**Wheeled inspection patrol robot for substations**

**Who needs it and why**
- Grid companies send people round outdoor substations to read gauges and look for hot joints. They want this done day and night, without anyone near live equipment.
- Our buyers are integrators. They load their own software, add instruments and service the robot on site.

**What it is**
- A self-propelled wheeled robot that carries a daylight and a thermal camera on patrol.

**Volume**
- 200 a year.

**Size and mass**
- At most 950 mm long, 650 mm wide, and 1,150 mm high with the cameras at any angle.
- At most 110 kg.
- Turns round inside a 1.1 m circle.

**Driving**
- At least 1.1 m/s on the level.
- Climbs, holds on and descends 25° ramps.
- At least 80 mm clear under the body.

**Energy**
- 36 V battery, 5 hours of patrol.
- Recharges with nobody present.
- Battery changed on site with all instruments left in place.

**Looking**
- Turns without limit, and looks from 25° below level to 80° above.
- At least 50°/s round and 25°/s up and down.
- Returns to a stored aim within 0.3°.
- Takes 1 kg of the buyer's equipment at the front of each camera.
- Cameras connect by Ethernet.

**Handling loads**
- 370 N upward at each lifting point.
- 250 N horizontally at the highest fixed point.
- 250 N downward on either end, corners included, and on the front of a camera.

**Environment**
- Outdoors in rain, IP54.

**Safety**
- Finds its way without rails or markers, and detects obstacles on all sides.
- Stops when it touches something, and within 0.5 m from full speed on the level.
- Emergency stop device to IEC 60947-5-1.
- Can be pushed away when dead.

# The design

**What the brief demands of the drive**

I size the drive at the 110 kg limit. On 25° the slope pulls with 110 × 9.81 × sin 25° = 456 N. With the mass centre estimated at 336 mm height and a 370 mm wheelbase, the downhill wheels carry 0.5 + 336 × tan 25° / 370 = 92% of the load. Each needs 456 × 0.92 / 2 × 0.16 m = 34 N m, plus about 1 N m of rolling resistance.

**1. Four driven wheels, steered by skidding**

Steered wheels would need four sealed steering joints and room to swing. Fixed wheels turn on the spot. The wheelbase is shorter than the 470 mm track, to ease the scrubbing. At 0.7 friction, a turn takes 0.7 × 1,079 N × 0.185 / (4 × 0.235) × 0.16 = 24 N m a wheel.

**2. Upright motors on right-angle reducers**

Opposite wheels share an axis. Two in-line drives of about 90 + 140 mm each need 460 mm, and the hull has 342 mm inside. Each 400 W servo therefore stands upright on a 40:1 reducer.
- Torque: 1.27 × 40 × 0.9 = 46 N m. The drivers hold it to 36 N m continuous and 45 N m peak, the reducer's rating.
- Speed: 3000 / 40 = 75 rpm, or 1.26 m/s on 320 mm tyres.
- The wheel load stays off the reducer. The axle runs in two 6205 bearings outside the hull wall, 28 mm apart. Half the robot on one wheel puts 540 × 49.5 / 28 = 955 N on the outer one. A sideways skid adds up to 0.7 × 540 × 160 / 28 = 2.2 kN, and the sum is under half of the bearing's static rating of 7.8 kN.

**3. A low lithium battery in the middle**

The 36 V, 50 Ah LiFePO4 pack holds 1,800 Wh, or 360 W for 5 hours. The electronics take about 130 W by their ratings, without the head's motors. A lead-acid pack of that energy weighs about 50 kg against 19 kg, and would break the mass limit.

The pack stands on the hull floor between two bulkheads and lifts out through a 196 × 288 mm hatch. Its bay lies 4 mm off the middle, so that it passes the radio's bracket on the mast.

**4. A welded tub with a lift-off deck**

A frame with loose panels has many joints to seal. A moulded body does not repay its tools at 200 a year. The hull is a 4 mm 5052 sheet folded into a U and closed by 3 mm end panels and a 6 mm rim. The deck seals on that rim with 14 M5 screws, and lifts off with mast and head on it. Steel washers limit the squeeze of its foam gasket.

**5. Scanner on a mast, sonars round the rest**

Down at bumper height, grass and kerbs would block the laser scanner. It hangs on a mast whose top is 875 mm above the ground, and sees 190° over that end. Eighteen sonars cover the ends, the sides and the space before the camera head. A pressure-sensitive edge runs across each end.

**6. Both cameras on one cross shaft**

Two tubes on the ends of one tilt shaft always look the same way. Pan and tilt use the same drive: a stepper, a 2:1 belt and a 60-tooth worm wheel. A spur or planetary drive would need a brake to hold its aim. The worm's 3.6° lead angle locks it without current.
- Tilt: the buyer's equipment, centred 22 mm before the bezels, takes 2 × 9.81 × 0.161 = 3.2 N m, cameras, lamp, windows and visors about 1.2 N m. The drive is rated at 10 N m.
- Pan on a 25° slope: the same weights pull with under 2 N m, against 8 N m.
- Endless pan rules out a cable loop. A 24-way slip ring with Ethernet hangs under the hollow spindle.

**7. Stopping**

The stop button and both edges open the same two safety channels. The drivers brake at 2 m/s²; 1 s later torque and contactor drop out, and the brakes close. Within 1 m of anything detected, the robot keeps to 0.2 m/s, from which it stops in 0.2² / (2 × 2) = 10 mm. The edges stand 19 mm proud, which leaves relay and drivers at most 9 / 200 = 0.045 s to react, less what the squeezed rubber takes up. A 24 V socket releases the brakes of a dead robot.

**8. Cables**

Leads pass the battery in two wireways on the side walls, so only the pack's own plug crosses the hatch. They rise to mast and head through membrane seals. Loops in the pedestal let the head be plugged in while it is held above its seat. Outside lie only the lamp's short lead and, under the bumpers, those of the safety edges.

**Making**

- Hull, deck, mast, pedestal and covers: laser-cut and folded 5052, mostly TIG welded, powder coated.
- Neck and tilt housing: sand-cast A356, then milled. They are hollow, and 200 a year does not carry a die.
- Camera tubes: 6063 extrusion. One section serves both sides when turned end for end.
- Wheel faces: moulded ABS, chrome plated. At 800 a year they are the one part that repays a mould.
- Axles in C45, hubs in 7075, worms in 42CrMo4 on bought bronze wheels.
- Bought: motors, reducers, drivers, battery, scanner, sonars, cameras, lamp, slip ring, safety relays, bearings and seals.

**Assembly and service**

1. Weld and coat the hull; fit computer, drivers and relays.
2. Screw each geared motor inside the wall, slide its axle unit in from outside, then fit hub and wheel.
3. Fit bumpers, fuse panel and electronics tray.
4. Lay on the deck with its hoods; add pedestal, head and mast.
5. Screw the deck down through its sonar ports and open middle.
6. Fit the hatch frame, sonar hubs, battery and lid.

For a battery change, undo four star knobs, two clamps and one plug. Motors and drivers are reached with the deck off.

**Check against the brief**

The model does not yet have the changes called for below before release: it still has the 370 mm wheelbase, the 470 mm track and the radio at its old height, and lacks the edges on sides, mast and pedestal.

- Length 862 mm, width 575 mm over the safety edges: met.
- Height: met, 1,003 mm at the worst tilt, near 71°.
- Turning circle: met, 0.97 m. On the 490 mm wheelbase the bumper corners, 451 mm ahead and 296 mm out, need 2 × √(451² + 296²) = 1,079 mm; to be checked with the side edges.
- Mass: the budget is 92 kg, but a piece-by-piece estimate gives 98.5 kg. Either is under 110 kg, but the longer hull and the added edges come on top and have to be worked out; to be weighed.
- Speed 1.26 m/s, ground clearance 90 mm: met.
- 25° ramp: the torque only just suffices, 35 of 36 N m at 110 kg, and about 36 when that includes the buyer's 2 kg on the cameras. Stability is the weak spot. The robot tips at atan(185 / 336) = 29°, and at 27° with the buyer's 2 kg. A full quick stop on 18° acts like a 28° slope. The controller therefore keeps to 0.4 m/s above 10°, and to 0.1 m/s down slopes above 18°. To be tested, loaded. To hold there, each downhill motor's brake needs 34 / 40 = 0.85 N m; its torque isn't specified yet, and must be settled with the maker. Two degrees beyond the ramp are too few, so the need counts as missed: before release, wheelbase and track must both grow to 490 mm, inside 950 × 650 mm and the 1.1 m circle. This takes a longer hull, flatter bumpers and a computer turned to clear the motors, all still to be worked out. The robot then tips at atan(245 / 336) = 36°, or at atan(238 / 346) = 34.5° with the buyer's 2 kg, which move the mass centre 7 mm forward and 10 mm up. A full quick stop on 25° acts like 35°, so the speed limits stay. Scrubbing then takes 0.7 × 1,079 / 4 × 0.16 = 30 N m a wheel.
- 5 hours: about 230 W remains for driving and the head's motors; to be tested on a real route.
- Unattended charging: two contacts under a block on the mast end; to be tested with the dock, which is still to be designed.
- Battery change with instruments in place: to be tested, as the raised pack passes the radio's bracket by only 1 mm. That is too little for a welded mast, so before release the radio and its brackets must move up, clear of the pack but still clear of the turning head.
- Camera range: met, endless and −30° to +90°. The head clears the radio by only about 17 mm.
- 1 kg at the front of each camera: met. The tilt drive bears it, with about 4 of 10 N m. A plain bezel would leave it without a fixing, so each has four M4 threads in its front, 92 mm apart across and 48 mm in height. They lie outside the window, in which the wiper swings, and their holes end 1.9 mm short of the inside, to keep the rain out. Centred 22 mm before the bezel, 1 kg pulls on the upper two screws with only 9.81 × 22 / 48 = 4.5 N. The equipment must stay within the visors' reach to clear the radio.
- Cameras by Ethernet: each has its own port of the switch, through the slip ring; to be tested.
- Finding its way and detecting obstacles: scanner and sonars look to all four sides; to be tested with the buyer's software.
- Camera speed: met, 60 and 30°/s.
- Aim within 0.3°: to be tested. Backlash is 0.12 / 37.5 = 0.18°, and no encoder sits on the output, so stored aims are approached from one side.
- Lifting, 370 N: the handles sit on a 42° slope, with the bar 22 mm above feet 14 mm wide. That puts 370 × (cos 42° + sin 42° × 22 / 7) / 2 = 0.53 kN on each handle screw; to be tested.
- 250 N at the mast top: missed when the robot stands free, as 92 × 9.81 × 0.185 / 0.875 = 191 N there already tips it lengthwise with its brakes on. Sideways it takes 242 N; on 490 mm both ways, 92 × 9.81 × 0.245 / 0.875 = 253 N. That is too close while mass and mass centre are estimates: both must be worked out for the longer hull, with ballast on its floor if the sum falls short; then to be tested with a pull in each direction. The mast's strength is to be tested: 105 N m at the foot puts about 1.0 kN on an M6 screw.
- 250 N on a bumper corner: about 50 MPa at the wing's root; to be tested with its welds.
- 250 N on a camera front: with the carried weights, 39 N m, or 1.0 kN on the worm wheel's teeth; to be tested.
- IP54: to be tested.
- Stop within 0.5 m: 1.26² / (2 × 2) = 0.40 m plus reaction time, which must stay under 0.10 / 1.26 = 0.08 s, or the top speed has to come down; to be tested. Stop on touch: to be tested at both ends; missed at the long sides, mast and head, which have no safety edge. Before release, the sides, mast and pedestal need edges too, within the 650 mm width. Beside the wheel faces of the wider track that leaves 325 − 293 = 32 mm, so the side edges must be slimmer than the 38 mm deep ones at the ends, and their give tested against the 10 mm stop. Three things have to be worked out: what carries the side edges past the wheels, what reads the added edges, as the edge relay takes only two, and how scanner and turning head can feel a touch.
- Stop device: to be tested against its maker's certificate; the button fits the standard 22.5 mm hole. Pushing when dead: to be tested. 24 V on the release socket opens the brakes, but the push must turn four geared motors backwards.

design.py (build123d, millimetres) builds the pieces and their assembly, and ends with product, the parts list, where each made piece names the folder of its shop programs. Its other words: bodies: what moves as one, the first standing still; joins: how the copies of a body hold; joints: a tree, each at 0 in the pose drawn; couples: gears, screws, belts and cables; rolls: how it runs on the floor; cables: drawn only; order: each copy with the way it comes from, and how far; show: about six seconds of the product at work; along: threaded on before the wire is fixed; yearly: how many are made in a year; spec: the ratings, loads, sizes and flows of such a product; drives: what moves each axis; tools: tool points with their payload; tolerances: datums, sizes and fits that matter, by piece. Part 1 of 5:

FILE: design.py
"""Four-wheel skid-steer inspection robot for substations, with a laser mast and a pan-tilt camera head."""

from collections import defaultdict
from math import acos, atan2, cos, degrees, hypot, pi, radians, sin, sqrt, tan

from build123d import *


# ---------------------------------------------------------------- sizes
# X runs from the mast to the head; x = 0 is the middle of the deck.

PAN, TILT = -30, 35
TILT_LOW, TILT_HIGH = -30, 90
WHEEL_TURNS = (182, 10, 20, 45)

# Running gear
TYRE_D, TYRE_W, TREAD_BLOCKS, TREAD_DEPTH = 320, 70, 54, 3
WHEELBASE, WHEELBASE_X, TRACK = 370, 20, 470
AXLE_Z = TYRE_D / 2
FACE_D, FACE_WALL, SPOKES = 245, 2.2, 5
FACE_BEAD_D, FACE_CAP_D, FACE_RELIEF = 231, 54, 1
LUG_R, FACE_SCREW_R = 45, 33
LUG_SLEEVE_D, LUG_WASHER_T = 12, 1.6

# Hull
HULL_X, HULL_Y, HULL_CORNER = 330, 175, 55
FLOOR_Z, RIM_Z = 90, 370
HULL_T, PANEL_T, RIM_T = 4, 3, 6
RIM_W, RIM_END_W, RIM_CORNER = 22, 28, 49
INSIDE_Z = FLOOR_Z + HULL_T
FLOOR_TONGUE, FLOOR_DIAGONAL = HULL_Y - 25, HULL_X + HULL_Y - HULL_CORNER - PANEL_T * sqrt(2)
SHELF_X, SHELF_Z = -249, 116
STOP_Z, BUTTON_Z, BUTTON_GAP = 280, 335, 34
RELEASE_AT = (-35, 275)
CHARGE_Y, CHARGE_Z, CHARGE_SIZE, CHARGE_H = -54, 272, 116, 38
CONTACT_Y, CONTACT_PITCH, CONTACT_T, CHARGE_WALL, CHARGE_REBATE = 23, 16, 3, 11.8, 5
CONTACT_SLEEVE_D, CONTACT_SLEEVE_L, CONICAL_WASHER_T = 7, 12, 1  # the sleeves stand proud of the wall, so no plastic is clamped

# Bumpers, measured from the middle of the wheelbase
BUMPER_Z, BUMPER_T, BUMPER_BOLT_Z = 178, 5, 145
BUMPER_BAR, BUMPER_BAR_Y, BUMPER_BOLT_PITCH = (84, 20, 20), 64, 64
BUMPER_NOSE, BUMPER_KNEE, BUMPER_TIP, BUMPER_BEND = 412, 150, (372, 282), 200
EDGE_PROUD, EDGE_TOP, EDGE_ROUND, EDGE_GROOVE_R, EDGE_RIB_PITCH = 19, 5, 9, 0.9, 3.5
BUMPER_RIB_H, BUMPER_RIB_INSET, BUMPER_RIB_Y = 20, 23, 250
GLAND_SEAL_T, GLAND_SEAL_SET = 1, 0.8  # free and squeezed

# Axle unit, along the axle from the outside of the hull wall
UNIT_FLANGE_D, UNIT_FLANGE_T, UNIT_NOSE_D, UNIT_BOLT_R = 100, 10, 64, 42
INNER_BEARING, SPACER_L = 3, 13
OUTER_BEARING = INNER_BEARING + 15 + SPACER_L
COLLAR = OUTER_BEARING + 15
AXLE_D, STUB_D, HUB_SEAT_D = 25, 19.98, 19.98  # the stub slides in the reducer; the hub slides over its key, and the axle nut clamps it to the shoulder
AXLE_START, AXLE_NUT, AXLE_WASHER_T = -41, INNER_BEARING - 9, 3
HUB_SEAT, HUB_FACE, HUB_END = 56, 73, 81
AXLE_END, DISC_T = HUB_END + AXLE_WASHER_T + 20, 6
FLANGE_RING, FLANGE_RING_SET, SEALING_WASHER_T = (95, 2), 1.5, 1
AXLE_KEYS = (-27, 68)
MOTOR_AXIS, MOTOR_SEAT, MOTOR_BOLT_R, WHEEL_RATIO = -81, 58, 35, 40
MOTOR_L, MOTOR_PLUG_Z, BRAKE_PLUG_Z = 140, 96, 110

# Battery and electronics
BATTERY, BATTERY_GAP = (182, 280, 212), 2  # two rows of six 50 Ah cells of 29.3 x 135 x 185, under their protection board
BAY_X = 4  # off the middle, so that the pack lifts straight past the radio's seat
BATTERY_TOP, BATTERY_SOCKET_X, BATTERY_SOCKET_DEPTH = INSIDE_Z + BATTERY[2], 56, 10
BAIL_Y, BAIL_W, BAIL_REACH, BAIL_D = 104, 120, 48, 9
RAIL_T, RAIL_W, RAIL_H, RAIL_BEVEL = 10, 30, 85, 45
BULKHEAD_X, BULKHEAD_TOP = BATTERY[0] / 2 + BATTERY_GAP + RAIL_T, 274
PAD, PAD_Y, PAD_T, PAD_SET = (100, 18), 127, 6, 4
LEDGE_Y, LEDGE_Z, LEDGE_L, CLAMP_LEG = 141, BATTERY_TOP + PAD_SET, 110, 32
WIREWAY, WIREWAY_Z, WIREWAY_WALL, LANE_PITCH = (160, 20, 25), 356.5, 1, 5.5
TRAY, TRAY_X, TRAY_Z, TRAY_T, TRAY_NOTCH, TRAY_NOTCH_Y = (294, 104), 153, 320, 2, (16, 56), 47
MOUNT_H, MOUNT_Y, MOUNT_Z, TRAY_BRACKET_T, TRAY_BRACKET_W, TRAY_BRACKET_Z = 10, 104, 30, 5, 24, 257
BOARD_T, STANDOFF_L, MODULE_FLANGE = 1.6, 8, 4
DRIVER_ZS, RELAY_Y, RELAY_Z, RELAY_TERMINAL, IMU_Z = (136, 216), 97, 205, 42, 126
DRIVER_FACE, DRIVER_SOCKET_Z = BULKHEAD_X + HULL_T + 28, 24
SWITCH_H, SWITCH_PORTS, SWITCH_SUPPLY_X = 24, range(-44, 34, 11), 45
BOARD_Y, BOARD, HEAD_BOARD = 100, (88, 96), (70, 104)
POWER_PLUGS = {"supply": (-36, -29), "computer": (37, 32), "motion": (36.5, 19), "scanner": (36.5, 6), "switch": (36.5, -5), "head": (37, -22)}
MOTION_PLUGS = {"mast drivers": (-38, 29), "beacon": (-38, 14), "buttons": (-38, 2), "contactor": (-38, -12), "mast brakes": (-38, -28.5),
                "inertial": (-27, -42), "release": (-12, -42), "head brakes": (0.5, -42), "relay": (17, -42),
                "head drivers": (38, -22), "head": (38, -2), "supply": (37.5, 17), "computer": (-24, 42), "battery": (-10, 42), "mast sonars": (5, 42), "head sonars": (21, 42)}
HEAD_PLUGS = {"supply": (28, -32), "link": (29, -18.5), "home": (29, -6), "pan motor": (29, 24), "slip ring": (-29, 0)}
FUSE_PANEL_X, FUSE_PANEL_Y, FUSE_PANEL_TOP, FUSE_PANEL_SCREW_Z, FEED_WAY = -142, 68, 375, 262, (28, 298)
# The units on the fuse panel: their y, and their studs
TWO_STUDS, FOUR_STUDS, STUD_H = [(-15, 0), (15, 0)], [(-15, -10), (-15, 10), (15, -10), (15, 10)], 10
POWER_UNITS = {"Fuse holder": (-48, FOUR_STUDS), "Contactor": (0, TWO_STUDS), "Busbar": (48, FOUR_STUDS)}
POWER_UNIT, POWER_UNIT_Z = (50, 40, 36), 336
HUB_BOX, HUB_Z, HUB_WINDOW = (150, 18, 32), 422, (212, 26)

# Deck
DECK_Z, DECK_TOP = 370, 450
DECK_X, DECK_Y, DECK_CORNER = 357, 203, 65
TOP_X, TOP_Y, TOP_CORNER = 279, 113, 22
HOOD_X, HOOD_T, SADDLE_T, SADDLE_END = 122, 2, 4, 255
DECK_T = 3
GASKET_T, GASKET_SET, LID_FOAM_T, LID_FOAM_SET = 2.5, 1.6, 6, 4  # closed-cell foam, free and squeezed
PLATE_Z = RIM_Z + RIM_T + GASKET_SET
HATCH, HATCH_SEAL_W = (196, 288), 7
LID_X, LID_Z = 112, 414
LID_LIP, LIP_Y, LIP_RELIEF, LID_PLAY = 24, 150, 2.5, 1
FRAME_Z = LID_Z - HOOD_T - LID_FOAM_SET
COAMING_TOP = FRAME_Z - HOOD_T - LID_FOAM_SET
PORT_Z, PORT_W, PORT_H, PORT_PITCH = 409, 38, 21, 68
SONAR_Z, SONAR_X, SONAR_CORNER = 415, 294, 100
SIDE_SONAR = (217, 436)
HOOD_SCREW_XS, HOOD_SCREW_ZS = (140, 178, 245), (416, 440)
CORNER_SCREW_PITCH, CORNER_SCREW_Z = 20, 440  # clear of the bend of the tab under them
CORNER_TAB = (30, 15)
HANDLE_X, HANDLE_Z, HANDLE_PITCH = 199, 383, 93
KNOB_X, KNOB_Z, KNOB_SLOT, FRAME_SCREW = 78, 382, 2.5, (116.5, 385)
FOOT_T, FOOT_SCREW_XS, FOOT_SCREW_Y = 6, (135, 172, 209, 244), 92
FOOT_Z = DECK_TOP + FOOT_T
DUCT_X, DUCT_D, FOOT_DUCT_D, COAMING = 221, 40, 30, (104, 148)
# Where each cable passes a duct's seal: x and y from the duct's middle, and its diameter
HEAD_LANES = {"head supply": (4, 8, 5), "head link": (-4, 8, 4), "daylight network": (4, -8, 5), "thermal network": (-4, -8, 5)}
MAST_LANES = {"scanner supply": (0, -8, 5), "scanner network": (0, 8, 5), "radio": (8, 0, 5), "beacon": (-8, 0, 4)}
HEAD_HUB_LANE, MAST_HUB_LANE, EYE_LANES = (-12, 0, 4), (10, -9, 4), [(9, -2, 3), (9, 2, 3)]

# Mast
MAST_FRONT, MAST_BACK, MAST_Y, MAST_CORNER, MAST_T = -248, -140, 64, 18, 3
MAST_STEP, MAST_NECK, MAST_TOP = 688, -195, 875
CLEAT_XS, CLEAT_ZS, CLEAT_T = (-222, -173), (484, 526), 12
MAST_PLAY = 0.4  # a side, for coat and bend tolerance of what slides into the mast
MAST_INSIDE = MAST_Y - MAST_T - MAST_PLAY
CARRIER_SCREW_X, CARRIER_ZS, STEP_SCREW = -171, (660, 842), (-218, 611)
SCANNER_Z, SCANNER_H, SCANNER_W, SCANNER_AXIS, SCANNER_GRIP_Z = 692, 182, 155, -256, 788
SCANNER_PLUG_Y, SCANNER_PLUG_Z, SCANNER_WAY = 15, SCANNER_Z + 32, (64, 44)
BEACON_Z, AERIAL_X, AERIAL_Y, AERIAL_Z, AERIAL_MOUNT_H = 610, -198, 83, 592, 38
RADIO_X, RADIO_Z, RADIO_H = -102, 624, 124

# Pedestal and neck
PAN_X, PEDESTAL_X, PEDESTAL_Y, PEDESTAL_TOP, PEDESTAL_T = 200, 81, 80, 612, 3
WING_Y, WING_LOW, WING_HIGH = 150, 523, 577
COVER_T, COVER_SCREW_Y, COVER_SCREW_ZS, COVER_WING_Y, PAN_ROUND = 1.5, 64, (488, 586), 136, 1.5
COVER_OPENING = (104, 96)
EYE_YS = (-118, -70, 70, 118)
PAN_PLATE_T, PAN_REBATE, PEDESTAL_MOUTH = 8, 4, (74.5, 73.5, 20)
PAN_FACE_Z, PEDESTAL_FLOOR_Z = PEDESTAL_TOP - PAN_PLATE_T, FOOT_Z + GASKET_SET
NECK_D, NECK_FLANGE, NECK_W, NECK_H, NECK_BOSS, NECK_SPIGOT, NECK_BOLT_R = 158, 9, 100, 50, 56, 3, 65
SPOT_FACE, CAST_STOCK = 1.5, 2.5
NECK_RING, NECK_POCKET, NECK_POCKET_DEPTH = (152, 2), 88, 32
PAN_SPACER_L, SPINDLE_BOLT_R, SHAFT_D, SHAFT_BORE = 27, 25, 25, 12.5
COUPLING_L, COUPLING_ROOM, HEAD_BOARD_Y, BOARD_POST = 23, (16, 8), -38, 50
COUPLING_BORE, COUPLING_D = 7, 13  # as bought: stretched over the slip ring's rotor, and squeezed into the spindle

# Tilt housing, about the tilt axis
TILT_Z = 810
HOUSING_BACK, HOUSING_FRONT, HOUSING_LOW, HOUSING_TOP, HOUSING_Y = -72, 80, -129, 70, 70
DRUM_R, DRUM_X, BACK_R = 76, 31, 40
HOUSING_WALL, HOUSING_FLOOR, DRAFT = 4, 8, 1.1
CHEEK_T, CHEEK_WEB, CHEEK_RIM, CHEEK_REBATE = 10, 3.5, 6, 3
CHEEK_SCREWS = [(-63, -117), (71, -117), (-63, 10), (-8, 61), (78, 41), (89, -39)]
CHEEK_DOWELS, HOUSING_LUGS = [(-63, -80), (40, 60)], [(-58, -20), (93, -4)]
DOWEL_SLOT, DOWEL_SLOT_BAND, DOWEL_DEPTH = (5, 4.04), 0.02, 6  # the upper dowel locates a cheek; the lower one clocks it, in a slot that points at the upper

# Worm drive of both head axes: Z along the wheel's axis from the mounting face, the worm along X
MODULE, TEETH, WORM_D, BACKLASH = 1.25, 60, 20, 0.12  # the mesh still runs with its centres 0.14 too close
LEAD = pi * MODULE
WORM_Y, WORM_Z = (MODULE * TEETH + WORM_D) / 2, 20
WHEEL_W, WHEEL_HUB_L, THREAD_L = 12, 24, 28
CARRIER_END, MOTOR_PLATE_T, BELT_SPAN, BELT_X = 34, 4, 44.5, -51
CARRIER_HALF, CARRIER_LUG, SHIM_T = 16, 10, 0.5
BIG_PULLEY_D, SMALL_PULLEY_D = 25, 12.2  # GT2, 40 and 20 teeth
TRIP_R, TRIP_ANGLE, OVERRUN = 27, 120, 3
SENSOR_R, SENSOR_LEAD = TRIP_R + 19.5, 7  # its face is 1 from the trip pin, and it sees the pin 6 degrees ahead
LIMIT_Z, SLIP_Z, SENSOR_PLATE_T, CARRIER_GRIP = 30, 45, 3, 14
TERMINAL_Z, TERMINAL_H = LIMIT_Z + SENSOR_PLATE_T + SLIP_Z, 18

# Camera tubes, about their own axis
TUBE_Y, TUBE_R, TUBE_HALF, TUBE_WALL = 144, 60, 118, 2
TUBE_KNEE, TUBE_LOW, TUBE_FLAT, TUBE_LAND = -33, -66, 37, 59.4
TUBE_PAD, TUBE_SEAT, SLED_Z, SLED_T, SLED_HALF, RETAINER_T = 52, 58, -36, 3, 30, 3
TUBE_SPOT, HUB_PILOT, LAND_W, LAND_DEPTH = ((-50, 92), (-21, 21)), 36, 18, 9
TUBE_HUB_T, HUB_FLANGE_T, SHAFT_TIP_D, CLAMP_GRIP, CLAMP_GAP = 18, 7, 22, 20, 1
HUB_SEAL, HUB_SEAL_PRELOAD, HUB_SEAL_ROOM, VENT_X = (25, 32, 4), 0.6, 5, -40
CAP_T, CAP_PROUD, CAP_POCKET, CAP_GASKET, CAP_GASKET_T = 20, 1.5, 10, 0.8, 1
REAR_CAP_T, REAR_BANDS, REAR_ROUND, CAP_COLLAR, CAP_STEP = 30, (17, 24), 3, 4, 1
CAP_WALL, REAR_FLOOR = 4, 3
WINDOW_D, GLASS_D, GLASS_T = 76, 84, 4
WIPER_Z, WIPER_L, WIPER_SWING, WIPER_GRIP = -31, 50, 90, 19
WIPER_HOLE, WIPER_BUSH = 8, 6
WIPER_STUB, BLADE_START, BLADE_TOP, SPINE_T = 16, 9, 7.5, 0.4
LEAF_W, LEAF_T, LEAF_Z, LEAF_SET = 4, 0.2, 10.4, 1.1  # free, the leaf's tip stands LEAF_SET nearer the glass
VISOR_T, VISOR_REACH, VISOR_LAP, VISOR_LOW, SHADE_ANGLE = 1.2, 44, 12, -28, 66
LAMP_D, LAMP_L, LAMP_X, LAMP_Z, GLAND_X = 60, 140, -22, 100, -68
CAMERA_X, CAMERA_LENGTHS = 66, (90, 100)

# Threads and standard parts
PITCH = {3: 0.5, 4: 0.7, 5: 0.8, 6: 1, 8: 1.25}
CORE = {3: 2.5, 4: 3.3, 5: 4.2, 6: 5, 8: 6.8}
CLEAR = {3: 3.4, 4: 4.5, 5: 5.5, 6: 6.6, 8: 9}
CLINCH = {4: (5.4, 7.9, 2), 5: (6.4, 8.7, 2), 6: (8.7, 11, 4)}
BEARINGS = {6205: (25, 52, 15), 6005: (25, 47, 12), 6000: (10, 26, 8)}
SONAR_THREAD, STANDOFF_D, LEAD_IN = 14, 4.2, 0.5
PLASTIC_PRESS = 0.1  # under size, for metal sleeves in plastic
SEAT_N7 = 0.02  # under size, for outer rings that stay put in aluminium


# ---------------------------------------------------------------- patterns and faces

def polar(r, angle):
    return r * cos(radians(angle)), r * sin(radians(angle))


def ring(r, count, start=0):
    return [polar(r, start + 360 * k / count) for k in range(count)]


def grid(xs, ys):
    return [(x, y) for x in xs for y in ys]


def both(*values):
    return [side * v for v in values for side in (-1, 1)]


def mirrored(half):
    """An outline from its half at -y, given with x rising."""
    return [*half, *[(x, -y, *r) for x, y, *r in reversed(half)]]


def level(z):
    return Plane.XY.offset(z)


def under(z):
    """The face that looks down at z; its y runs against the piece's."""
    return Plane((0, 0, z), x_dir=(1, 0, 0), z_dir=(0, 0, -1))


def end_face(x, side):
    """The face at x that looks along side * X: across it, then up."""
    return Plane((x, 0, 0), x_dir=(0, side, 0), z_dir=(side, 0, 0))


def on(plane, points):
    return [plane.location * Pos(*p) for p in points]


def flanks(y, points, sides=(-1, 1)):
    """Places (x, z) on the two faces at -y and +y, looking outward."""
    return [Plane((x, s * y, z), x_dir=(1, 0, 0), z_dir=(0, s, 0)).location for s in sides for x, z in points]


SLOPE = atan2(DECK_TOP - DECK_Z, DECK_Y - TOP_Y)


def slope_y(z, inset=0):
    """Half the deck's width at z, on a face that lies inset under its skin."""
    return DECK_Y - (z - DECK_Z) / tan(SLOPE) - inset / sin(SLOPE)


def slopes(points, sides=(-1, 1)):
    """Places (x, z) on the deck's two sloping sides, looking outward."""
    return [Plane((x, s * slope_y(z), z), x_dir=(1, 0, 0), z_dir=(0, s * sin(SLOPE), cos(SLOPE))).location for s in sides for x, z in points]


def within(frame, places):
    return [frame * at for at in places]


def lifted(places, by):
    return [at * Pos(0, 0, by) for at in places]


def flipped(places, depth):
    """The same places on the far face of a wall."""
    return [at * Pos(0, 0, -depth) * Rot(180, 0, 0) for at in places]


def corner_face(side):
    """The cut corner of an end panel: across it, then up."""
    return Plane((HULL_X - HULL_CORNER / 2, side * (HULL_Y - HULL_CORNER / 2), 0), x_dir=(-side, 1, 0), z_dir=(1, side, 0))


# The deck's screws lie under the sonar ports and the hatch frame, so that it lifts off with mast and head on it
PORT_SCREWS, HATCH_SCREWS = grid([312], both(PORT_PITCH)) + grid([291], both(131)), grid([0, *both(100)], both(HULL_Y - RIM_W / 2))
RIM_SCREWS = HATCH_SCREWS + [(side * x, y) for x, y in PORT_SCREWS for side in (-1, 1)]
FOOT_SCREWS = grid(FOOT_SCREW_XS, both(FOOT_SCREW_Y))
UNIT_BOLTS, REDUCER_SCREWS = ring(UNIT_BOLT_R, 6, 30), ring(UNIT_BOLT_R, 2)
MOTOR_BOLTS = ring(MOTOR_BOLT_R, 4, 45)
LUGS, FACE_SCREWS = ring(LUG_R, SPOKES), ring(FACE_SCREW_R, SPOKES, 180 / SPOKES)
WHEEL_FRAMES = [Plane((WHEELBASE_X + x, s * HULL_Y, AXLE_Z), x_dir=(0, 0, 1), z_dir=(0, s, 0)) for s in (-1, 1) for x in both(WHEELBASE / 2)]
BUMPER_BARS = on(end_face(HULL_X, 1), grid(both(BUMPER_BAR_Y), [BUMPER_BOLT_Z]))
BUMPER_BOLTS = [at * Pos(x, 0) for at in BUMPER_BARS for x in both(BUMPER_BOLT_PITCH / 2)]
EDGE_GLAND = on(end_face(HULL_X, 1), [(0, BUMPER_BOLT_Z)])
CHARGE_SCREWS, CONTACT_SCREWS = grid(both(48), both(34)), grid(both(CONTACT_PITCH / 2), [0])
PANEL_STOP, PANEL_KEY = on(corner_face(-1), [(0, STOP_Z)]), on(corner_face(1), [(0, STOP_Z)])
PANEL_BUTTONS = on(corner_face(-1), grid(both(BUTTON_GAP / 2), [BUTTON_Z]))
PANEL_RELEASE = on(end_face(HULL_X, 1), [RELEASE_AT])
DRIVER_SCREWS, RELAY_SCREWS, SWITCH_SCREWS, UNIT_SCREWS = grid(both(52), [0]), grid([0], both(44)), grid([0], both(32)), grid(both(31), [0])
FUSE_PANEL_SCREWS, BOND_SCREW = grid([52, -12], [FUSE_PANEL_SCREW_Z]), (-110, FUSE_PANEL_SCREW_Z)
LEDGE_SCREWS = on(Plane((0, LEDGE_Y, LEDGE_Z), x_dir=(1, 0, 0), z_dir=(0, -1, 1)), grid(both(40), [21]))
MOUNTS, IMU_SCREWS = grid(both(MOUNT_Y), both(MOUNT_Z)), grid(both(22), [0])
COMPUTER_SCREWS, SONAR_HUB_SCREWS, HOOD_END_SCREWS = grid(both(36), both(82)), grid(both(60), [0]), grid(both(122), [418])
BOARD_SCREWS, HEAD_BOARD_SCREWS = (grid(both(w / 2 - 5), both(h / 2 - 5)) for w, h in (BOARD, HEAD_BOARD))
HOOD_SCREWS, SIDE_SONARS = slopes(grid(HOOD_SCREW_XS, HOOD_SCREW_ZS)), slopes([SIDE_SONAR])
HANDLE_SCREWS = slopes(grid([HANDLE_X + x for x in both(HANDLE_PITCH / 2)], [HANDLE_Z]))
KNOBS, FRAME_SCREWS = slopes(grid(both(KNOB_X), [KNOB_Z])), slopes(grid(both(FRAME_SCREW[0]), [FRAME_SCREW[1]]))
END_SONARS = on(end_face(SONAR_X, 1), grid([0, *both(PORT_PITCH)], [SONAR_Z])) + [
    Plane((SONAR_X - 17, s * (SONAR_CORNER + 17), SONAR_Z), z_dir=(1, s, 0)).location for s in (-1, 1)]
CLEAT_X = sum(CLEAT_XS) / 2
CLEAT_SCREWS, CLEAT_BOLT_XS = flanks(MAST_Y, grid(CLEAT_XS, CLEAT_ZS)), both(13)
CLEAT_Y = MAST_INSIDE - CLEAT_T / 2
CARRIER_SCREWS, STEP_SCREWS = flanks(MAST_Y, grid([CARRIER_SCREW_X], CARRIER_ZS)), flanks(MAST_Y, [STEP_SCREW])
BRACKET_SCREWS = on(end_face(MAST_NECK, -1), grid(both(40), [SCANNER_GRIP_Z + z for z in both(20)]))
SCANNER_SCREWS = flanks(SCANNER_W / 2 - 1.5, grid([MAST_NECK - 14], [SCANNER_GRIP_Z + z for z in both(22)]))
AERIAL_SCREW_XS, RADIO_SCREW_YS = both(18), both(33)
RADIO_SEAT_H, RADIO_CAP_H, RADIO_GRIP, AERIAL_GRIP = 34, 18, 7, 15
RADIO_BRACKET_ZS = (RADIO_Z - RADIO_SEAT_H / 2, RADIO_Z + RADIO_H + RADIO_CAP_H / 2)
AERIAL_SCREWS = flanks(MAST_Y, grid([AERIAL_X + x for x in AERIAL_SCREW_XS], [AERIAL_Z - AERIAL_MOUNT_H / 2]))
RADIO_SCREWS = on(end_face(MAST_BACK, 1), grid(RADIO_SCREW_YS, RADIO_BRACKET_ZS))
AERIAL_WAYS, AERIAL_WAY_D = flipped(flanks(MAST_Y, [(AERIAL_X, AERIAL_Z - 24)]), MAST_T), 10
RADIO_WAY, RADIO_WAY_D = on(end_face(MAST_BACK - MAST_T, -1), [(0, RADIO_BRACKET_ZS[0] + 1)]), 22
PEDESTAL_SCREWS, PAN_PLATE_SCREWS = grid([0, *both(50)], both(66)), grid(both(69), both(68))
EYES = grid(EYE_YS, [(WING_LOW + WING_HIGH) / 2])
COVER_SCREWS = grid(both(COVER_SCREW_Y), COVER_SCREW_ZS) + grid(both(COVER_WING_Y), [EYES[0][1]])
NECK_BOLTS, SPINDLE_BOLTS = ring(NECK_BOLT_R, 4), ring(SPINDLE_BOLT_R, 6)
CARRIER_BOLTS, CARRIER_DOWELS = (grid(both(x), [WORM_Y + CARRIER_HALF + CARRIER_LUG / 2]) for x in (24, 11))
POSTS, BOARD_POSTS = grid(both(28), [-43]), [(y, x + HEAD_BOARD_Y) for x, y in HEAD_BOARD_SCREWS]
MOTOR_PLATE_SCREWS, STEPPER_SCREWS = grid(both(11.5), both(13.5)), grid(both(15.5), both(15.5))
SLIP_SCREWS, HOME_SENSOR = ring(17.5, 3, 30), (0, -SENSOR_R)
LIMIT_ANGLES = [270 + a for a in both((TILT_HIGH - TILT_LOW) / 2)]
LIMIT_SENSORS = [Rot(0, 0, a + lead) * Pos(SENSOR_R, 0) * Rot(0, 0, 180) for a, lead in zip(LIMIT_ANGLES, both(SENSOR_LEAD))]
CAP_SCREWS, HUB_SCREWS = grid(both(36), [36]) + grid(both(42), [-42]), grid(both(23), both(10))
CLAMP_SCREWS = grid(both(16), [5 - TUBE_HUB_T])
EQUIPMENT_HOLES = grid(both(46), both(24))  # in each bezel's front, outside the window and the wiper's swing
RING_SCREWS, WIPER_SCREWS, SLED_SCREWS, CAMERA_SCREWS = ring(48, 4), grid(both(16), [-50]), grid(both(18), both(10)), grid(both(22), [0])
LAMP_FOOT_XS, LAMP_SCREW_XS, SHADE_XS = (LAMP_X - 28, LAMP_X - 17), (LAMP_X + 40, LAMP_X + 100), both(100)
LAMP_DOWEL_X, CAP_X = LAMP_X + LAMP_L / 2, TUBE_HALF + CAP_GASKET
VISOR_SCREWS = flanks(TUBE_R + CAP_PROUD, [(CAP_X + CAP_T - VISOR_LAP / 2, -17)])


# ---------------------------------------------------------------- features

UP = (Align.CENTER, Align.CENTER, Align.MIN)
DOWN = (Align.CENTER, Align.CENTER, Align.MAX)


def outline(corners):
    """A sketch through corners (x, y) or (x, y, radius)."""
    if sum(a[0] * b[1] - b[0] * a[1] for a, b in zip(corners, [*corners[1:], corners[0]])) < 0:
        corners = corners[::-1]
    with BuildSketch() as sketch:
        Polygon(*[c[:2] for c in corners], align=None)
        for x, y, *radius in corners:
            if radius and radius[0]:
                fillet(sketch.vertices().sort_by_distance((x, y, 0))[0], radius[0])
    return sketch.sketch


def folded(line, t, r):
    """The section of a sheet, t thick to the left of line, with bends of inside radius r."""
    points = [Vector(p) for p in line]
    ways = [(b - a).normalized() for a, b in zip(points, points[1:])]
    near, far = [], []
    for p, a, b in zip(points, [ways[0], *ways], [*ways, ways[-1]]):
        turn, q = a.cross(b).Z, p + Vector(-a.Y - b.Y, a.X + b.X) * (t / (1 + a.dot(b)))
        radii = (0, 0) if abs(turn) < 1e-6 else (r + t, r) if turn > 0 else (r, r + t)
        near.append((p.X, p.Y, radii[0]))
        far.append((q.X, q.Y, radii[1]))
    return outline(near + far[::-1])


def turned(profile, mode=Mode.ADD):
    """Revolves corners (diameter, z) or (diameter, z, radius) about Z."""
    revolve(Plane.XZ * outline([(d / 2, *rest) for d, *rest in profile]), Axis.Z, mode=mode)


def block(x, y, z, mode=Mode.ADD):
    """A box between the given pairs of coordinates."""
    with Locations((min(x), min(y), min(z))):
        Box(abs(x[1] - x[0]), abs(y[1] - y[0]), abs(z[1] - z[0]), align=Align.MIN, mode=mode)


def boss(places, d, height):
    with Locations(*places):
        Cylinder(d / 2, height, align=UP)


def drill(places, d, depth):
    with Locations(*places):
        Cylinder(d / 2, depth, align=DOWN, mode=Mode.SUBTRACT)


def tap(places, m, depth):
    """Blind tapped holes; the core drill goes three pitches deeper."""
    drill(places, m, depth)
    drill(places, CORE[m], depth + 3 * PITCH[m])


def countersink(places, m, depth):
    """Clearance holes for ISO 10642 heads."""
    drill(places, CLEAR[m], depth)
    with Locations(*places):
        Cone(m / 2, 1.12 * m, 0.62 * m, align=DOWN, mode=Mode.SUBTRACT)


def seat(places, d, depth):
    """A bore with a lead-in."""
    drill(places, d, depth)
    with Locations(*places):
        Cone(d / 2, d / 2 + LEAD_IN, LEAD_IN, align=DOWN, mode=Mode.SUBTRACT)


def key_seats(d, zs, width, length, depth):
    """DIN 6885 key seats on the +X side of a shaft along Z."""
    with BuildSketch(Plane.YZ.offset(d / 2 - depth)) as seats:
        with Locations(*[(0, z) for z in zs]):
            SlotOverall(length, width, rotation=90)
    extrude(seats.sketch, depth + 3, mode=Mode.SUBTRACT)


def keyway(width, reach, z):
    """A DIN 6885 keyway on the +X side of a bore along Z."""
    block((0, reach), both(width / 2), z, Mode.SUBTRACT)


def octagon(x, y, corner, r=0):
    return outline(mirrored([(-x, corner - y, r), (corner - x, -y, r), (x - corner, -y, r), (x, corner - y, r)]))


def rounded(width, height, r):
    return outline(mirrored([(-width / 2, -height / 2, r), (width / 2, -height / 2, r)]))


def hollow(path, r, lobes, pads=()):
    """The room that a round of radius r sweeps inside path; it leaves lobes (places, radius) and pads (x, y, width, height) standing."""
    with BuildSketch() as room:
        add(path)
        for places, radius in lobes:
            with Locations(*places):
                Circle(radius + r, mode=Mode.SUBTRACT)
        for x, y, width, height in pads:
            with Locations((x, y)):
                RectangleRounded(width + 2 * r, height + 2 * r, r + 2, mode=Mode.SUBTRACT)
        offset(amount=r)
    return room.sketch


# ---------------------------------------------------------------- hull

def make_hull():
    """Floor and both side walls, folded from one sheet."""
    wall_x, tongue, nose, diagonal = HULL_X - HULL_CORNER, FLOOR_TONGUE, HULL_X - PANEL_T, FLOOR_DIAGONAL
    with BuildPart() as hull:
        section = folded([(-HULL_Y, RIM_Z), (-HULL_Y, FLOOR_Z), (HULL_Y, FLOOR_Z), (HULL_Y, RIM_Z)], HULL_T, 5)
        extrude(Plane.YZ * section, wall_x, both=True)
        floor = outline(mirrored([(-nose, nose - diagonal, 4), (tongue - diagonal, -tongue), (diagonal - tongue, -tongue), (nose, nose - diagonal, 4)]))
        extrude(level(FLOOR_Z) * floor, HULL_T)
        for frame in WHEEL_FRAMES:
            drill([frame.location], UNIT_NOSE_D + 0.6, HULL_T)
            drill(on(frame, UNIT_BOLTS), CLEAR[6], HULL_T)
            countersink(on(frame, REDUCER_SCREWS), 4, HULL_T)
    return hull.part


def make_floor_gusset():
    """Seal-welded into each corner of the floor, between the side wall's bend and the end panel"""
    leg = FLOOR_DIAGONAL - FLOOR_TONGUE - (HULL_X - HULL_CORNER)
    with BuildPart() as gusset:
        extrude(outline([(0, 0), (leg, 0), (0, leg)]), HULL_T)
    return gusset.part


def end_panel():
    short = HULL_T / 2
    line = mirrored([(HULL_X - HULL_CORNER + short, short - HULL_Y), (HULL_X, HULL_CORNER - HULL_Y)])
    extrude(level(FLOOR_Z) * folded(line, PANEL_T, 4), RIM_Z - FLOOR_Z)
    drill(BUMPER_BOLTS, CLEAR[6], PANEL_T)
    drill(EDGE_GLAND, 12.3, PANEL_T)  # M12 gland of the safety edge's lead


def make_head_panel():
    """Carries the socket that opens the brakes of a dead robot."""
    with BuildPart() as panel:
        end_panel()
        drill(PANEL_RELEASE, 16.2, PANEL_T)
    return panel.part


def make_mast_panel():
    """Carries the stop button, two push buttons, the isolator and the charge block."""
    charge = end_face(HULL_X, 1).shift_origin((HULL_X, -CHARGE_Y, CHARGE_Z))
    with BuildPart() as panel:
        end_panel()
        drill(PANEL_STOP + PANEL_KEY, 22.5, PANEL_T)  # IEC 60947-5-1 mounting hole
        drill(PANEL_BUTTONS, 16.2, PANEL_T)
        drill(on(charge, CHARGE_SCREWS), CLEAR[5], PANEL_T)
        drill(on(charge, [(0, 0)]), 30, PANEL_T)
    return panel.part


def make_bulkhead():
    """Cross member and wall of the battery bay; its outer face carries two servo drivers, and the relays or the brake chopper"""
    y, face = HULL_Y - HULL_T, level(HULL_T)
    with BuildPart() as wall:
        extrude(outline([(-y, BULKHEAD_TOP), (-y, INSIDE_Z + 8), (8 - y, INSIDE_Z), (y - 8, INSIDE_Z), (y, INSIDE_Z + 8), (y, BULKHEAD_TOP)]), HULL_T)
        extrude(Pos(-RELAY_Y, IMU_Z) * rounded(70, 40, 10), HULL_T, mode=Mode.SUBTRACT)  # air reaches the battery
        drill(on(face, [(x, z + y) for z in DRIVER_ZS for x, y in DRIVER_SCREWS]), 4, HULL_T)
        drill(on(face, [(at + x, RELAY_Z + y) for at in both(RELAY_Y) for x, y in RELAY_SCREWS]), 4, HULL_T)
        drill(on(face, [(RELAY_Y + x, IMU_Z + y) for x, y in IMU_SCREWS]), 3, HULL_T)
        drill(on(face, [*FUSE_PANEL_SCREWS, BOND_SCREW]), CLINCH[5][0], HULL_T)
    return wall.part


def make_battery_rail():
    """Guides the pack down its bevel, and keeps it off the bay's welds; its face x = 0 looks at the pack"""
    with BuildPart() as rail:
        extrude(Plane.XZ * outline([(0, 0), (RAIL_T, 0), (RAIL_T, RAIL_H + RAIL_T * tan(radians(RAIL_BEVEL))), (0, RAIL_H)]), RAIL_W / 2, both=True)
    return rail.part


def make_ledge():
    """A ridge welded on the side wall. Its upper slope guides the pack in and takes the clamp, whose screws point at the hatch"""
    reach = HULL_Y - HULL_T - LEDGE_Y - PANEL_T / sqrt(2)
    with BuildPart() as ledge:
        section = folded([(LEDGE_Y + reach, LEDGE_Z + reach), (LEDGE_Y, LEDGE_Z), (LEDGE_Y + reach, LEDGE_Z - reach)], PANEL_T, 4)
        extrude(Plane.YZ * section, LEDGE_L / 2, both=True)
        drill(LEDGE_SCREWS, CLINCH[5][0], PANEL_T)
    return ledge.part


def power_unit_at(name):
    return end_face(FUSE_PANEL_X, 1).location * Pos(POWER_UNITS[name][0], POWER_UNIT_Z) * Rot(0, 0, 90)


def make_fuse_panel():
    """Holds fuses, contactor and busbar upright above the pack's top, with their studs and fuses facing the open hatch"""
    wall, back, step = BAY_X - BULKHEAD_X, FUSE_PANEL_X - HULL_T, BULKHEAD_TOP + 5
    with BuildPart() as panel:
        section = folded([(back, FUSE_PANEL_TOP), (back, step), (wall, step), (wall, FUSE_PANEL_SCREW_Z - 10)], HULL_T, 5)
        extrude(Plane.XZ * section, FUSE_PANEL_Y, both=True)
        way = outline([(FEED_WAY[0], INSIDE_Z), (*FEED_WAY, 6), (HULL_Y, FEED_WAY[1]), (HULL_Y, INSIDE_Z)])  # for the feeds of the drivers under it
        extrude(end_face(back, 1) * way, wall + HULL_T - back, mode=Mode.SUBTRACT)
        drill(on(end_face(wall, -1), FUSE_PANEL_SCREWS), CLEAR[5], HULL_T)
        drill([power_unit_at(name) * Pos(*p) for name in POWER_UNITS for p in UNIT_SCREWS], 4, HULL_T)
    return panel.part


def make_bumper_bar():
    """Seal-welded inside an end panel; its blind holes take the bumper's screws"""
    with BuildPart() as bar:
        Box(*BUMPER_BAR, align=UP)
        tap(on(under(0), grid(both(BUMPER_BOLT_PITCH / 2), [0])), 6, 10)
    return bar.part


def make_shelf():
    """Keeps the computer off the floor, and leads its heat into the hull"""
    with BuildPart() as shelf:
        section = folded([(104, INSIDE_Z), (104, SHELF_Z), (-104, SHELF_Z), (-104, INSIDE_Z)], PANEL_T, 4)
        extrude(Plane.YZ * section, 48, both=True)
        drill(on(level(SHELF_Z), COMPUTER_SCREWS), CLINCH[4][0], PANEL_T)
    return shelf.part


def rim_ring(t):
    extrude(octagon(HULL_X, HULL_Y, HULL_CORNER, 7), t)
    extrude(octagon(HULL_X - RIM_END_W, HULL_Y - RIM_W, RIM_CORNER, 10), t, mode=Mode.SUBTRACT)


def make_rim():
    with BuildPart() as rim:
        rim_ring(RIM_T)
        drill(on(level(RIM_T), RIM_SCREWS), 5, RIM_T)
    return rim.part


def make_deck_gasket():
    """A washer in each hole limits its squeeze"""
    with BuildPart() as gasket:
        rim_ring(GASKET_T)
        drill(on(level(GASKET_T), RIM_SCREWS), 11.6, GASKET_T)
    return gasket.part


def bumper_line():
    """The front edge of a bumper plate."""
    return mirrored([(BUMPER_TIP[0], -BUMPER_TIP[1]), (BUMPER_NOSE, -BUMPER_KNEE, BUMPER_BEND)])


def bumper_screws():
    slant = (Vector(BUMPER_TIP) - Vector(BUMPER_NOSE, BUMPER_KNEE)).normalized()
    outer = Vector(BUMPER_NOSE, BUMPER_KNEE) + slant * 62 + Vector(-slant.Y, slant.X) * 11
    return grid([outer.X], both(outer.Y)) + grid([BUMPER_NOSE - 11], both(60))


def bumper_plate(wall):
    """A shelf from the end panel, at wall, out and round the tyres."""
    root, clear_x, clear_y = HULL_Y - HULL_CORNER - 6, (WHEELBASE + TYRE_D) / 2 + 8, (TRACK - TYRE_W) / 2 - 12
    with BuildPart() as plate:
        section = folded([(wall + 14, BUMPER_Z), (wall, BUMPER_Z), (wall, BUMPER_BOLT_Z - 17)], BUMPER_T, 6)
        extrude(Plane.XZ * section, root, both=True)
        root_edge = [(clear_x, -clear_y, 10)] if clear_x > wall + 14 else [(wall + 14, -root - 12, 10), (clear_x, -root - 36, 10)]
        half = [(wall + 14, -root), *root_edge, (clear_x, 6 - BUMPER_TIP[1], 3), *bumper_line()[:2]]
        extrude(level(BUMPER_Z - BUMPER_T) * outline(mirrored(half)), BUMPER_T)
        flange = Pos(wall + BUMPER_T - HULL_X, 0, 0)
        drill(within(flange, BUMPER_BOLTS), CLEAR[6], BUMPER_T)
        drill(within(flange, EDGE_GLAND), 22, BUMPER_T)
        drill(on(level(BUMPER_Z), bumper_screws()), CLEAR[4], BUMPER_T)
    return plate.part


def make_head_bumper():
    return bumper_plate(HULL_X - WHEELBASE_X)


def make_mast_bumper():
    return bumper_plate(HULL_X + WHEELBASE_X)


def make_bumper_rib():
    """Welded on edge under a bumper plate, behind the safety edge's rail, from wing to wing"""
    slant = atan2(BUMPER_NOSE - BUMPER_TIP[0], BUMPER_TIP[1] - BUMPER_KNEE)
    x, knee = BUMPER_NOSE - BUMPER_RIB_INSET, BUMPER_KNEE - BUMPER_RIB_INSET * tan(slant / 2)
    with BuildPart() as rib:
        line = mirrored([(x - (BUMPER_RIB_Y - knee) * tan(slant), -BUMPER_RIB_Y), (x, -knee)])
        extrude(level(BUMPER_Z - BUMPER_T - BUMPER_RIB_H) * folded(line, BUMPER_T, 6), BUMPER_RIB_H)
    return rib.part


def charge_rebate(depth, mode=Mode.ADD):
    inner = CHARGE_SIZE - 2 * CHARGE_REBATE
    extrude(rounded(CHARGE_SIZE, CHARGE_SIZE, 14) - rounded(inner, inner, 14 - CHARGE_REBATE), depth, mode=mode)


def make_charge_gasket():
    with BuildPart() as gasket:
        charge_rebate(GASKET_T)
    return gasket.part


def make_charge_block():
    """Insulating box on the mast-end panel; the charge contacts lie under it."""
    with BuildPart() as box:
        extrude(rounded(CHARGE_SIZE, CHARGE_SIZE, 14), CHARGE_H)
        fillet(box.edges().group_by(Axis.Z)[-1], 5)
        extrude(rounded(80, CHARGE_SIZE - 2 * CHARGE_WALL, 4), CHARGE_H - 8, mode=Mode.SUBTRACT)
        charge_rebate(GASKET_SET, Mode.SUBTRACT)
        tap(on(under(0), CHARGE_SCREWS), 5, 16)
        drill(flanks(CHARGE_SIZE / 2, [(y + x, CHARGE_H / 2 - 2) for y in both(CONTACT_Y) for x, _ in CONTACT_SCREWS], [-1]), CONTACT_SLEEVE_D - PLASTIC_PRESS, 20)
    return box.part


def make_charge_contact():
    with BuildPart() as contact:
        extrude(rounded(36, 28, 4), CONTACT_T)
        countersink(on(level(CONTACT_T), CONTACT_SCREWS), 4, CONTACT_T)
    return contact.part


def make_battery_clamp():
    """Holds one end of the pack down on a foam pad"""
    rise = CLAMP_LEG / sqrt(2)
    with BuildPart() as clamp:
        section = folded([(PAD_Y - PAD[1] / 2 - 1, LEDGE_Z), (LEDGE_Y, LEDGE_Z), (LEDGE_Y + rise, LEDGE_Z + rise)], PANEL_T, 4)
        extrude(Plane.YZ * section, LEDGE_L / 2, both=True)
        drill(lifted(LEDGE_SCREWS, PANEL_T), CLEAR[5], PANEL_T)
    return clamp.part


def make_battery_pad():
    with BuildPart() as pad:
        extrude(rounded(*PAD, 3), PAD_T)
    return pad.part


def tray_posts():
    return [(x + at, y) for at in both(BOARD_Y) for x, y in BOARD_SCREWS]


def switch_screws():
    return [(y, x) for x, y in SWITCH_SCREWS]


def make_tray():
    """Stands beside the bay with its sockets facing the open hatch; the leads to the head end lie in its notches"""
    with BuildPart() as tray:
        with BuildSketch():
            RectangleRounded(*TRAY, 6)
            with Locations(*grid(both(TRAY_NOTCH_Y), [TRAY[1] / 2])):
                RectangleRounded(TRAY_NOTCH[0], 2 * TRAY_NOTCH[1], 6, mode=Mode.SUBTRACT)
        extrude(amount=TRAY_T)
        drill(on(level(TRAY_T), MOUNTS), CLEAR[4], TRAY_T)
        drill(on(level(TRAY_T), switch_screws()), CLINCH[4][0], TRAY_T)
        drill(on(level(TRAY_T), tray_posts()), STANDOFF_D, TRAY_T)
    return tray.part


def make_tray_bracket():
    """Welded on the head-end bulkhead; it takes two of the tray's rubber mounts"""
    face = TRAY_X + TRAY_T + MOUNT_H
    with BuildPart() as bracket:
        line = [(BAY_X + BULKHEAD_X + HULL_T, TRAY_BRACKET_Z), (face + TRAY_BRACKET_T, TRAY_BRACKET_Z), (face + TRAY_BRACKET_T, TRAY_Z + MOUNT_Z + 10)]
        extrude(Plane.XZ * folded(line, TRAY_BRACKET_T, 6.5), TRAY_BRACKET_W / 2, both=True)
        drill(on(end_face(face, -1), grid([0], [TRAY_Z + z for z in both(MOUNT_Z)])), 4, TRAY_BRACKET_T)
    return bracket.part

def bare_board(size, screws):
    with BuildPart() as board:
        Box(*size, BOARD_T, align=UP)
        drill(on(level(BOARD_T), screws), 3.2, BOARD_T)
    return board.part


def make_power_board():
    return bare_board(BOARD, BOARD_SCREWS)


def make_motion_board():
    return bare_board(BOARD, BOARD_SCREWS)


def make_head_board():  # conformally coated
    return bare_board(HEAD_BOARD, HEAD_BOARD_SCREWS)


# ---------------------------------------------------------------- axle units and wheels

def make_bearing_housing():
    """Two 6205 bearings and a 30 x 42 x 7 lip seal; an O-ring lies in the flange's rebate"""
    spigot, end, c, nose = 0.5 - HULL_T, COLLAR + 8, LEAD_IN, UNIT_NOSE_D
    with BuildPart() as housing:
        turned([(52 + 2 * c, spigot), (nose - 2 * c, spigot), (nose, spigot + c), (nose, 0), (FLANGE_RING[0], 0), (FLANGE_RING[0], FLANGE_RING_SET),
                (UNIT_FLANGE_D, FLANGE_RING_SET), (UNIT_FLANGE_D, UNIT_FLANGE_T - 1),
                (UNIT_FLANGE_D - 2, UNIT_FLANGE_T), (nose, UNIT_FLANGE_T, 2), (nose, end - 2), (nose - 4, end), (42 + 2 * c, end), (42, end - c),
                (42, COLLAR), (52, COLLAR), (52, spigot + c)])
        drill(on(level(UNIT_FLANGE_T), UNIT_BOLTS), CLEAR[6], UNIT_FLANGE_T)
    return housing.part


def make_axle():
    """From the inner end: keyed stub that slides into the reducer, M25 x 1.5, bearing seats, seal land, keyed hub seat, M16 x 1.5"""
    start, nut, end = AXLE_START, AXLE_NUT, AXLE_END
    with BuildPart() as axle:
        turned([(0, start), (18, start), (STUB_D, start + 1), (STUB_D, nut), (23, nut), (AXLE_D, nut + 1), (AXLE_D, INNER_BEARING - 1), (22.6, INNER_BEARING - 1),
                (22.6, INNER_BEARING + 2), (AXLE_D, INNER_BEARING + 2), (AXLE_D, COLLAR), (30, COLLAR), (30, HUB_SEAT - 1), (28.8, HUB_SEAT), (HUB_SEAT_D, HUB_SEAT),
                (HUB_SEAT_D, HUB_END - 2.5), (19, HUB_END - 2), (13.6, HUB_END - 2), (13.6, HUB_END + 1), (16, HUB_END + 1), (16, end - 1), (14, end), (0, end)])
        key_seats(20, AXLE_KEYS, 6, 18, 3.5)
    return axle.part


def make_hub():
    back, c = HUB_FACE - 12, LEAD_IN
    with BuildPart() as hub:
        turned([(20 + 2 * c, HUB_SEAT), (38, HUB_SEAT), (40, HUB_SEAT + 1), (40, back), (106, back), (108, back + 1), (108, HUB_FACE), (39.9, HUB_FACE),
                (39.9, HUB_END - 1), (38, HUB_END), (20 + 2 * c, HUB_END), (20, HUB_END - c), (20, HUB_SEAT + c)])
        keyway(6, 12.8, (HUB_SEAT, HUB_END))
        drill(on(level(HUB_FACE), LUGS), 8, 12)
        drill(on(level(HUB_FACE), FACE_SCREWS), 3, 12)
    return hub.part


def spacer(bore, outside, length):
    with BuildPart() as sleeve:
        turned([(bore + 0.8, 0), (outside, 0), (outside, length), (bore + 0.8, length), (bore, length - 0.4), (bore, 0.4)])
    return sleeve.part


def make_short_sleeve():
    return spacer(25.1, 31, SPACER_L)


def make_long_sleeve():
    return spacer(25.1, 31, PAN_SPACER_L)


def make_axle_ring():
    return spacer(45, 51.4, SPACER_L)


def make_neck_ring():
    return spacer(41, 46.4, PAN_SPACER_L)


def face_body(inset):
    """The wheel face as a solid; with inset, the room behind its wall."""
    r, low, top = FACE_D / 2 - inset, -1 if inset else 0, 30
    with BuildPart() as face:
        # A bead runs round the rim, and a groove round the domed centre cap
        groove = [] if inset else [(FACE_CAP_D + 3.6, 24), (FACE_CAP_D + 2.4, 24 - FACE_RELIEF / 2), (FACE_CAP_D + 0.6, 24 - FACE_RELIEF / 2)]
        turned([(0, low), (2 * r, low), (2 * r - 1.4, 19.5 + FACE_RELIEF - inset, 4 - inset), (FACE_BEAD_D, 19.5 + FACE_RELIEF - inset), (FACE_BEAD_D - 3, 19.5 - inset),
                (112, 24 - inset), *(groove or [(FACE_CAP_D - inset, 24 - inset)]), (FACE_CAP_D - 4 - inset, 27.5 - inset), (0, 29 - inset)])
        # Five windows between the spokes, each with a sloping sill, and a slot in each spoke
        low_window = [(58 - inset, -3.5 - inset, 2 + inset), (95 + inset, -21 - 1.4 * inset, 2 + inset), (98 + inset, 0, 60)]
        top_window = [(48 - inset, -6 - inset, 5 + inset), (114 + inset, -36 - 1.4 * inset, 2 + inset), (120 + inset, 0, 90)]
        low_slot = [(65 - inset, -8 - inset, 1.5 + inset), (82 + inset, -9 - inset, 1.5 + inset)]
        top_slot = [(53 - inset, -10 - inset, 2 + inset), (104 + inset, -15 - inset, 2 + inset)]
        window = loft([level(z) * outline(mirrored(half[:2])[:2] + [half[2]] + mirrored(half[:2])[2:]) for z, half in ((-2, low_window), (top, top_window))], ruled=True, mode=Mode.PRIVATE)
        slot = loft([level(z) * outline(mirrored(half)) for z, half in ((-2, low_slot), (top, top_slot))], ruled=True, mode=Mode.PRIVATE)
        with PolarLocations(0, SPOKES, 180 / SPOKES):
            add(window, mode=Mode.SUBTRACT)
        with PolarLocations(0, SPOKES):
            add(slot, mode=Mode.SUBTRACT)
        with Locations(*on(level(23 - inset), ring(LUG_R - 2, SPOKES))):  # mock wheel nuts
            Cone(8 - inset, 7 - inset, 4 - FACE_RELIEF if inset else 4, align=UP)
        with Locations(*on(level(FACE_WALL if not inset else -2), FACE_SCREWS)):  # screw wells
            Cone(3.1 + 0.8 * inset, 3.5 + 0.8 * inset, top, align=UP, mode=Mode.SUBTRACT)
        if not inset:
            drill(on(level(FACE_WALL), FACE_SCREWS), CLEAR[3], FACE_WALL)
            with Locations(*on(level(27), ring(LUG_R - 2, SPOKES))):  # each nut is dished
                Cone(4.5, 5.5, FACE_RELIEF, align=DOWN, mode=Mode.SUBTRACT)
    return face.part


def make_wheel_face():
    with BuildPart() as face:
        add(face_body(0))
        add(face_body(FACE_WALL), mode=Mode.SUBTRACT)
    return face.part


# ---------------------------------------------------------------- deck

def make_deck_plate():
    with BuildPart() as plate:
        extrude(octagon(HULL_X, HULL_Y, HULL_CORNER, 7), DECK_T)
        extrude(rounded(*HATCH, 3), DECK_T, mode=Mode.SUBTRACT)
        drill(on(level(DECK_T), RIM_SCREWS), CLEAR[5], DECK_T)
        drill(on(level(DECK_T), grid(both(DUCT_X), [0])), DUCT_D, DECK_T)
    return plate.part


def make_coaming():
    """Half of the wall that keeps what enters by the sonar ports out of the hatch"""
    (x, y), low = COAMING, PLATE_Z + DECK_T
    with BuildPart() as wall:
        extrude(level(low) * folded(mirrored([(0, -y), (x, -y)]), HOOD_T, 2), COAMING_TOP - low)
    return wall.part


def make_deck_rib():
    """The sonar hub and its leads pass its window"""
    low, top, inset = PLATE_Z + DECK_T, DECK_TOP - HOOD_T - SADDLE_T, HOOD_T + SADDLE_T
    knee = low + (slope_y(low, inset) - HULL_Y) * tan(SLOPE)
    with BuildPart() as rib:
        extrude(outline([(-HULL_Y, low), (HULL_Y, low), (HULL_Y, knee), (slope_y(top, inset), top, 7), (-slope_y(top, inset), top, 7), (-HULL_Y, knee)]), SADDLE_T)
        extrude(Pos(0, HUB_Z) * rounded(*HUB_WINDOW, 8), SADDLE_T, mode=Mode.SUBTRACT)
        drill(on(level(SADDLE_T), HOOD_END_SCREWS), 3, SADDLE_T)
    return rib.part


def deck_section(top, low, inset, t, r):
    """A flat top and two slopes that follow the deck's sides."""
    return Plane.YZ * folded([(slope_y(low, inset), low), (slope_y(top, inset), top), (-slope_y(top, inset), top), (-slope_y(low, inset), low)], t, r)


def make_saddle():
    """Carries mast or head, and the handles"""
    top, low = DECK_TOP - HOOD_T, DECK_Z + 2
    with BuildPart() as saddle:
        extrude(Pos(HOOD_X - 14, 0, 0) * deck_section(top, low, HOOD_T, SADDLE_T, 5), SADDLE_END - HOOD_X + 14, dir=(1, 0, 0))
        for side, at in zip((1, -1), slopes([(HOOD_X, DECK_Z + 28)])):  # leaves a tab each side for the hatch frame
            with Locations(at):
                Box(30, 120, 60, align=(Align.MAX, Align.MIN if side > 0 else Align.MAX, Align.CENTER), mode=Mode.SUBTRACT)
        block((HOOD_X - 30, HOOD_X), both(TOP_Y), (top - 20, top + 1), Mode.SUBTRACT)
        drill(lifted(HOOD_SCREWS + slopes([FRAME_SCREW]), -HOOD_T), 3, SADDLE_T)
        drill(lifted(HANDLE_SCREWS, -HOOD_T), CLINCH[5][0], SADDLE_T)
        drill(lifted(SIDE_SONARS, -HOOD_T), SONAR_THREAD, SADDLE_T)
        drill(on(level(top), FOOT_SCREWS), CLINCH[5][0], SADDLE_T)
        drill(on(level(top), [(DUCT_X, 0)]), 36, SADDLE_T)
    return saddle.part


def corner_screws():
    """On the two corner facets of a hood."""
    return [at for facet in hood_facets(CORNER_SCREW_Z)[1::2] for at in on(facet, grid(both(CORNER_SCREW_PITCH / 2), [0]))]


def make_sonar_bracket():
    """A tab on each wing lies under the hood's corner, and takes its screws"""
    low, top = PLATE_Z + DECK_T, SONAR_Z + 13
    with BuildPart() as bracket:
        extrude(level(low) * folded(mirrored([(SONAR_X - 29, -SONAR_CORNER - 29), (SONAR_X, -SONAR_CORNER)]), PANEL_T, 4), top - low)
        for wing, facet in zip(END_SONARS[3:], hood_facets(CORNER_SCREW_Z)[1::2]):
            out, lean = Plane(wing).z_dir, facet.y_dir
            across = Plane((wing.position.X, wing.position.Y, 0), x_dir=out, z_dir=out.cross(Vector(0, 0, 1)))
            knee = facet.offset(-HOOD_T).intersect(Axis(wing.position, (0, 0, 1))).Z
            tab = folded([(0, top), (0, knee), (CORNER_TAB[1] * lean.dot(out), knee + CORNER_TAB[1] * lean.Z)], PANEL_T, 4)
            extrude(across.offset(across.to_local_coords(facet.origin).Z) * tab, CORNER_TAB[0] / 2, both=True)
        drill(END_SONARS, SONAR_THREAD, PANEL_T)
        drill(lifted(corner_screws(), -HOOD_T), 3, PANEL_T)
    return bracket.part


def hood_facets(z):
    """Planes of a hood's five facets, each with its origin on the facet's middle line at z."""
    low = mirrored([(HOOD_X, -DECK_Y), (DECK_X - DECK_CORNER, -DECK_Y), (DECK_X, DECK_CORNER - DECK_Y)])
    top = mirrored([(HOOD_X, -TOP_Y), (TOP_X - TOP_CORNER, -TOP_Y), (TOP_X, TOP_CORNER - TOP_Y)])
    planes = []
    for k in range(5):
        a, b, c, d = Vector(*low[k], DECK_Z), Vector(*low[k + 1], DECK_Z), Vector(*top[k], DECK_TOP), Vector(*top[k + 1], DECK_TOP)
        rise = (c + d - a - b) / 2
        planes.append(Plane((a + b) / 2 + rise * ((z - DECK_Z) / rise.Z), x_dir=b - a, z_dir=(b - a).cross(rise)))
    return planes
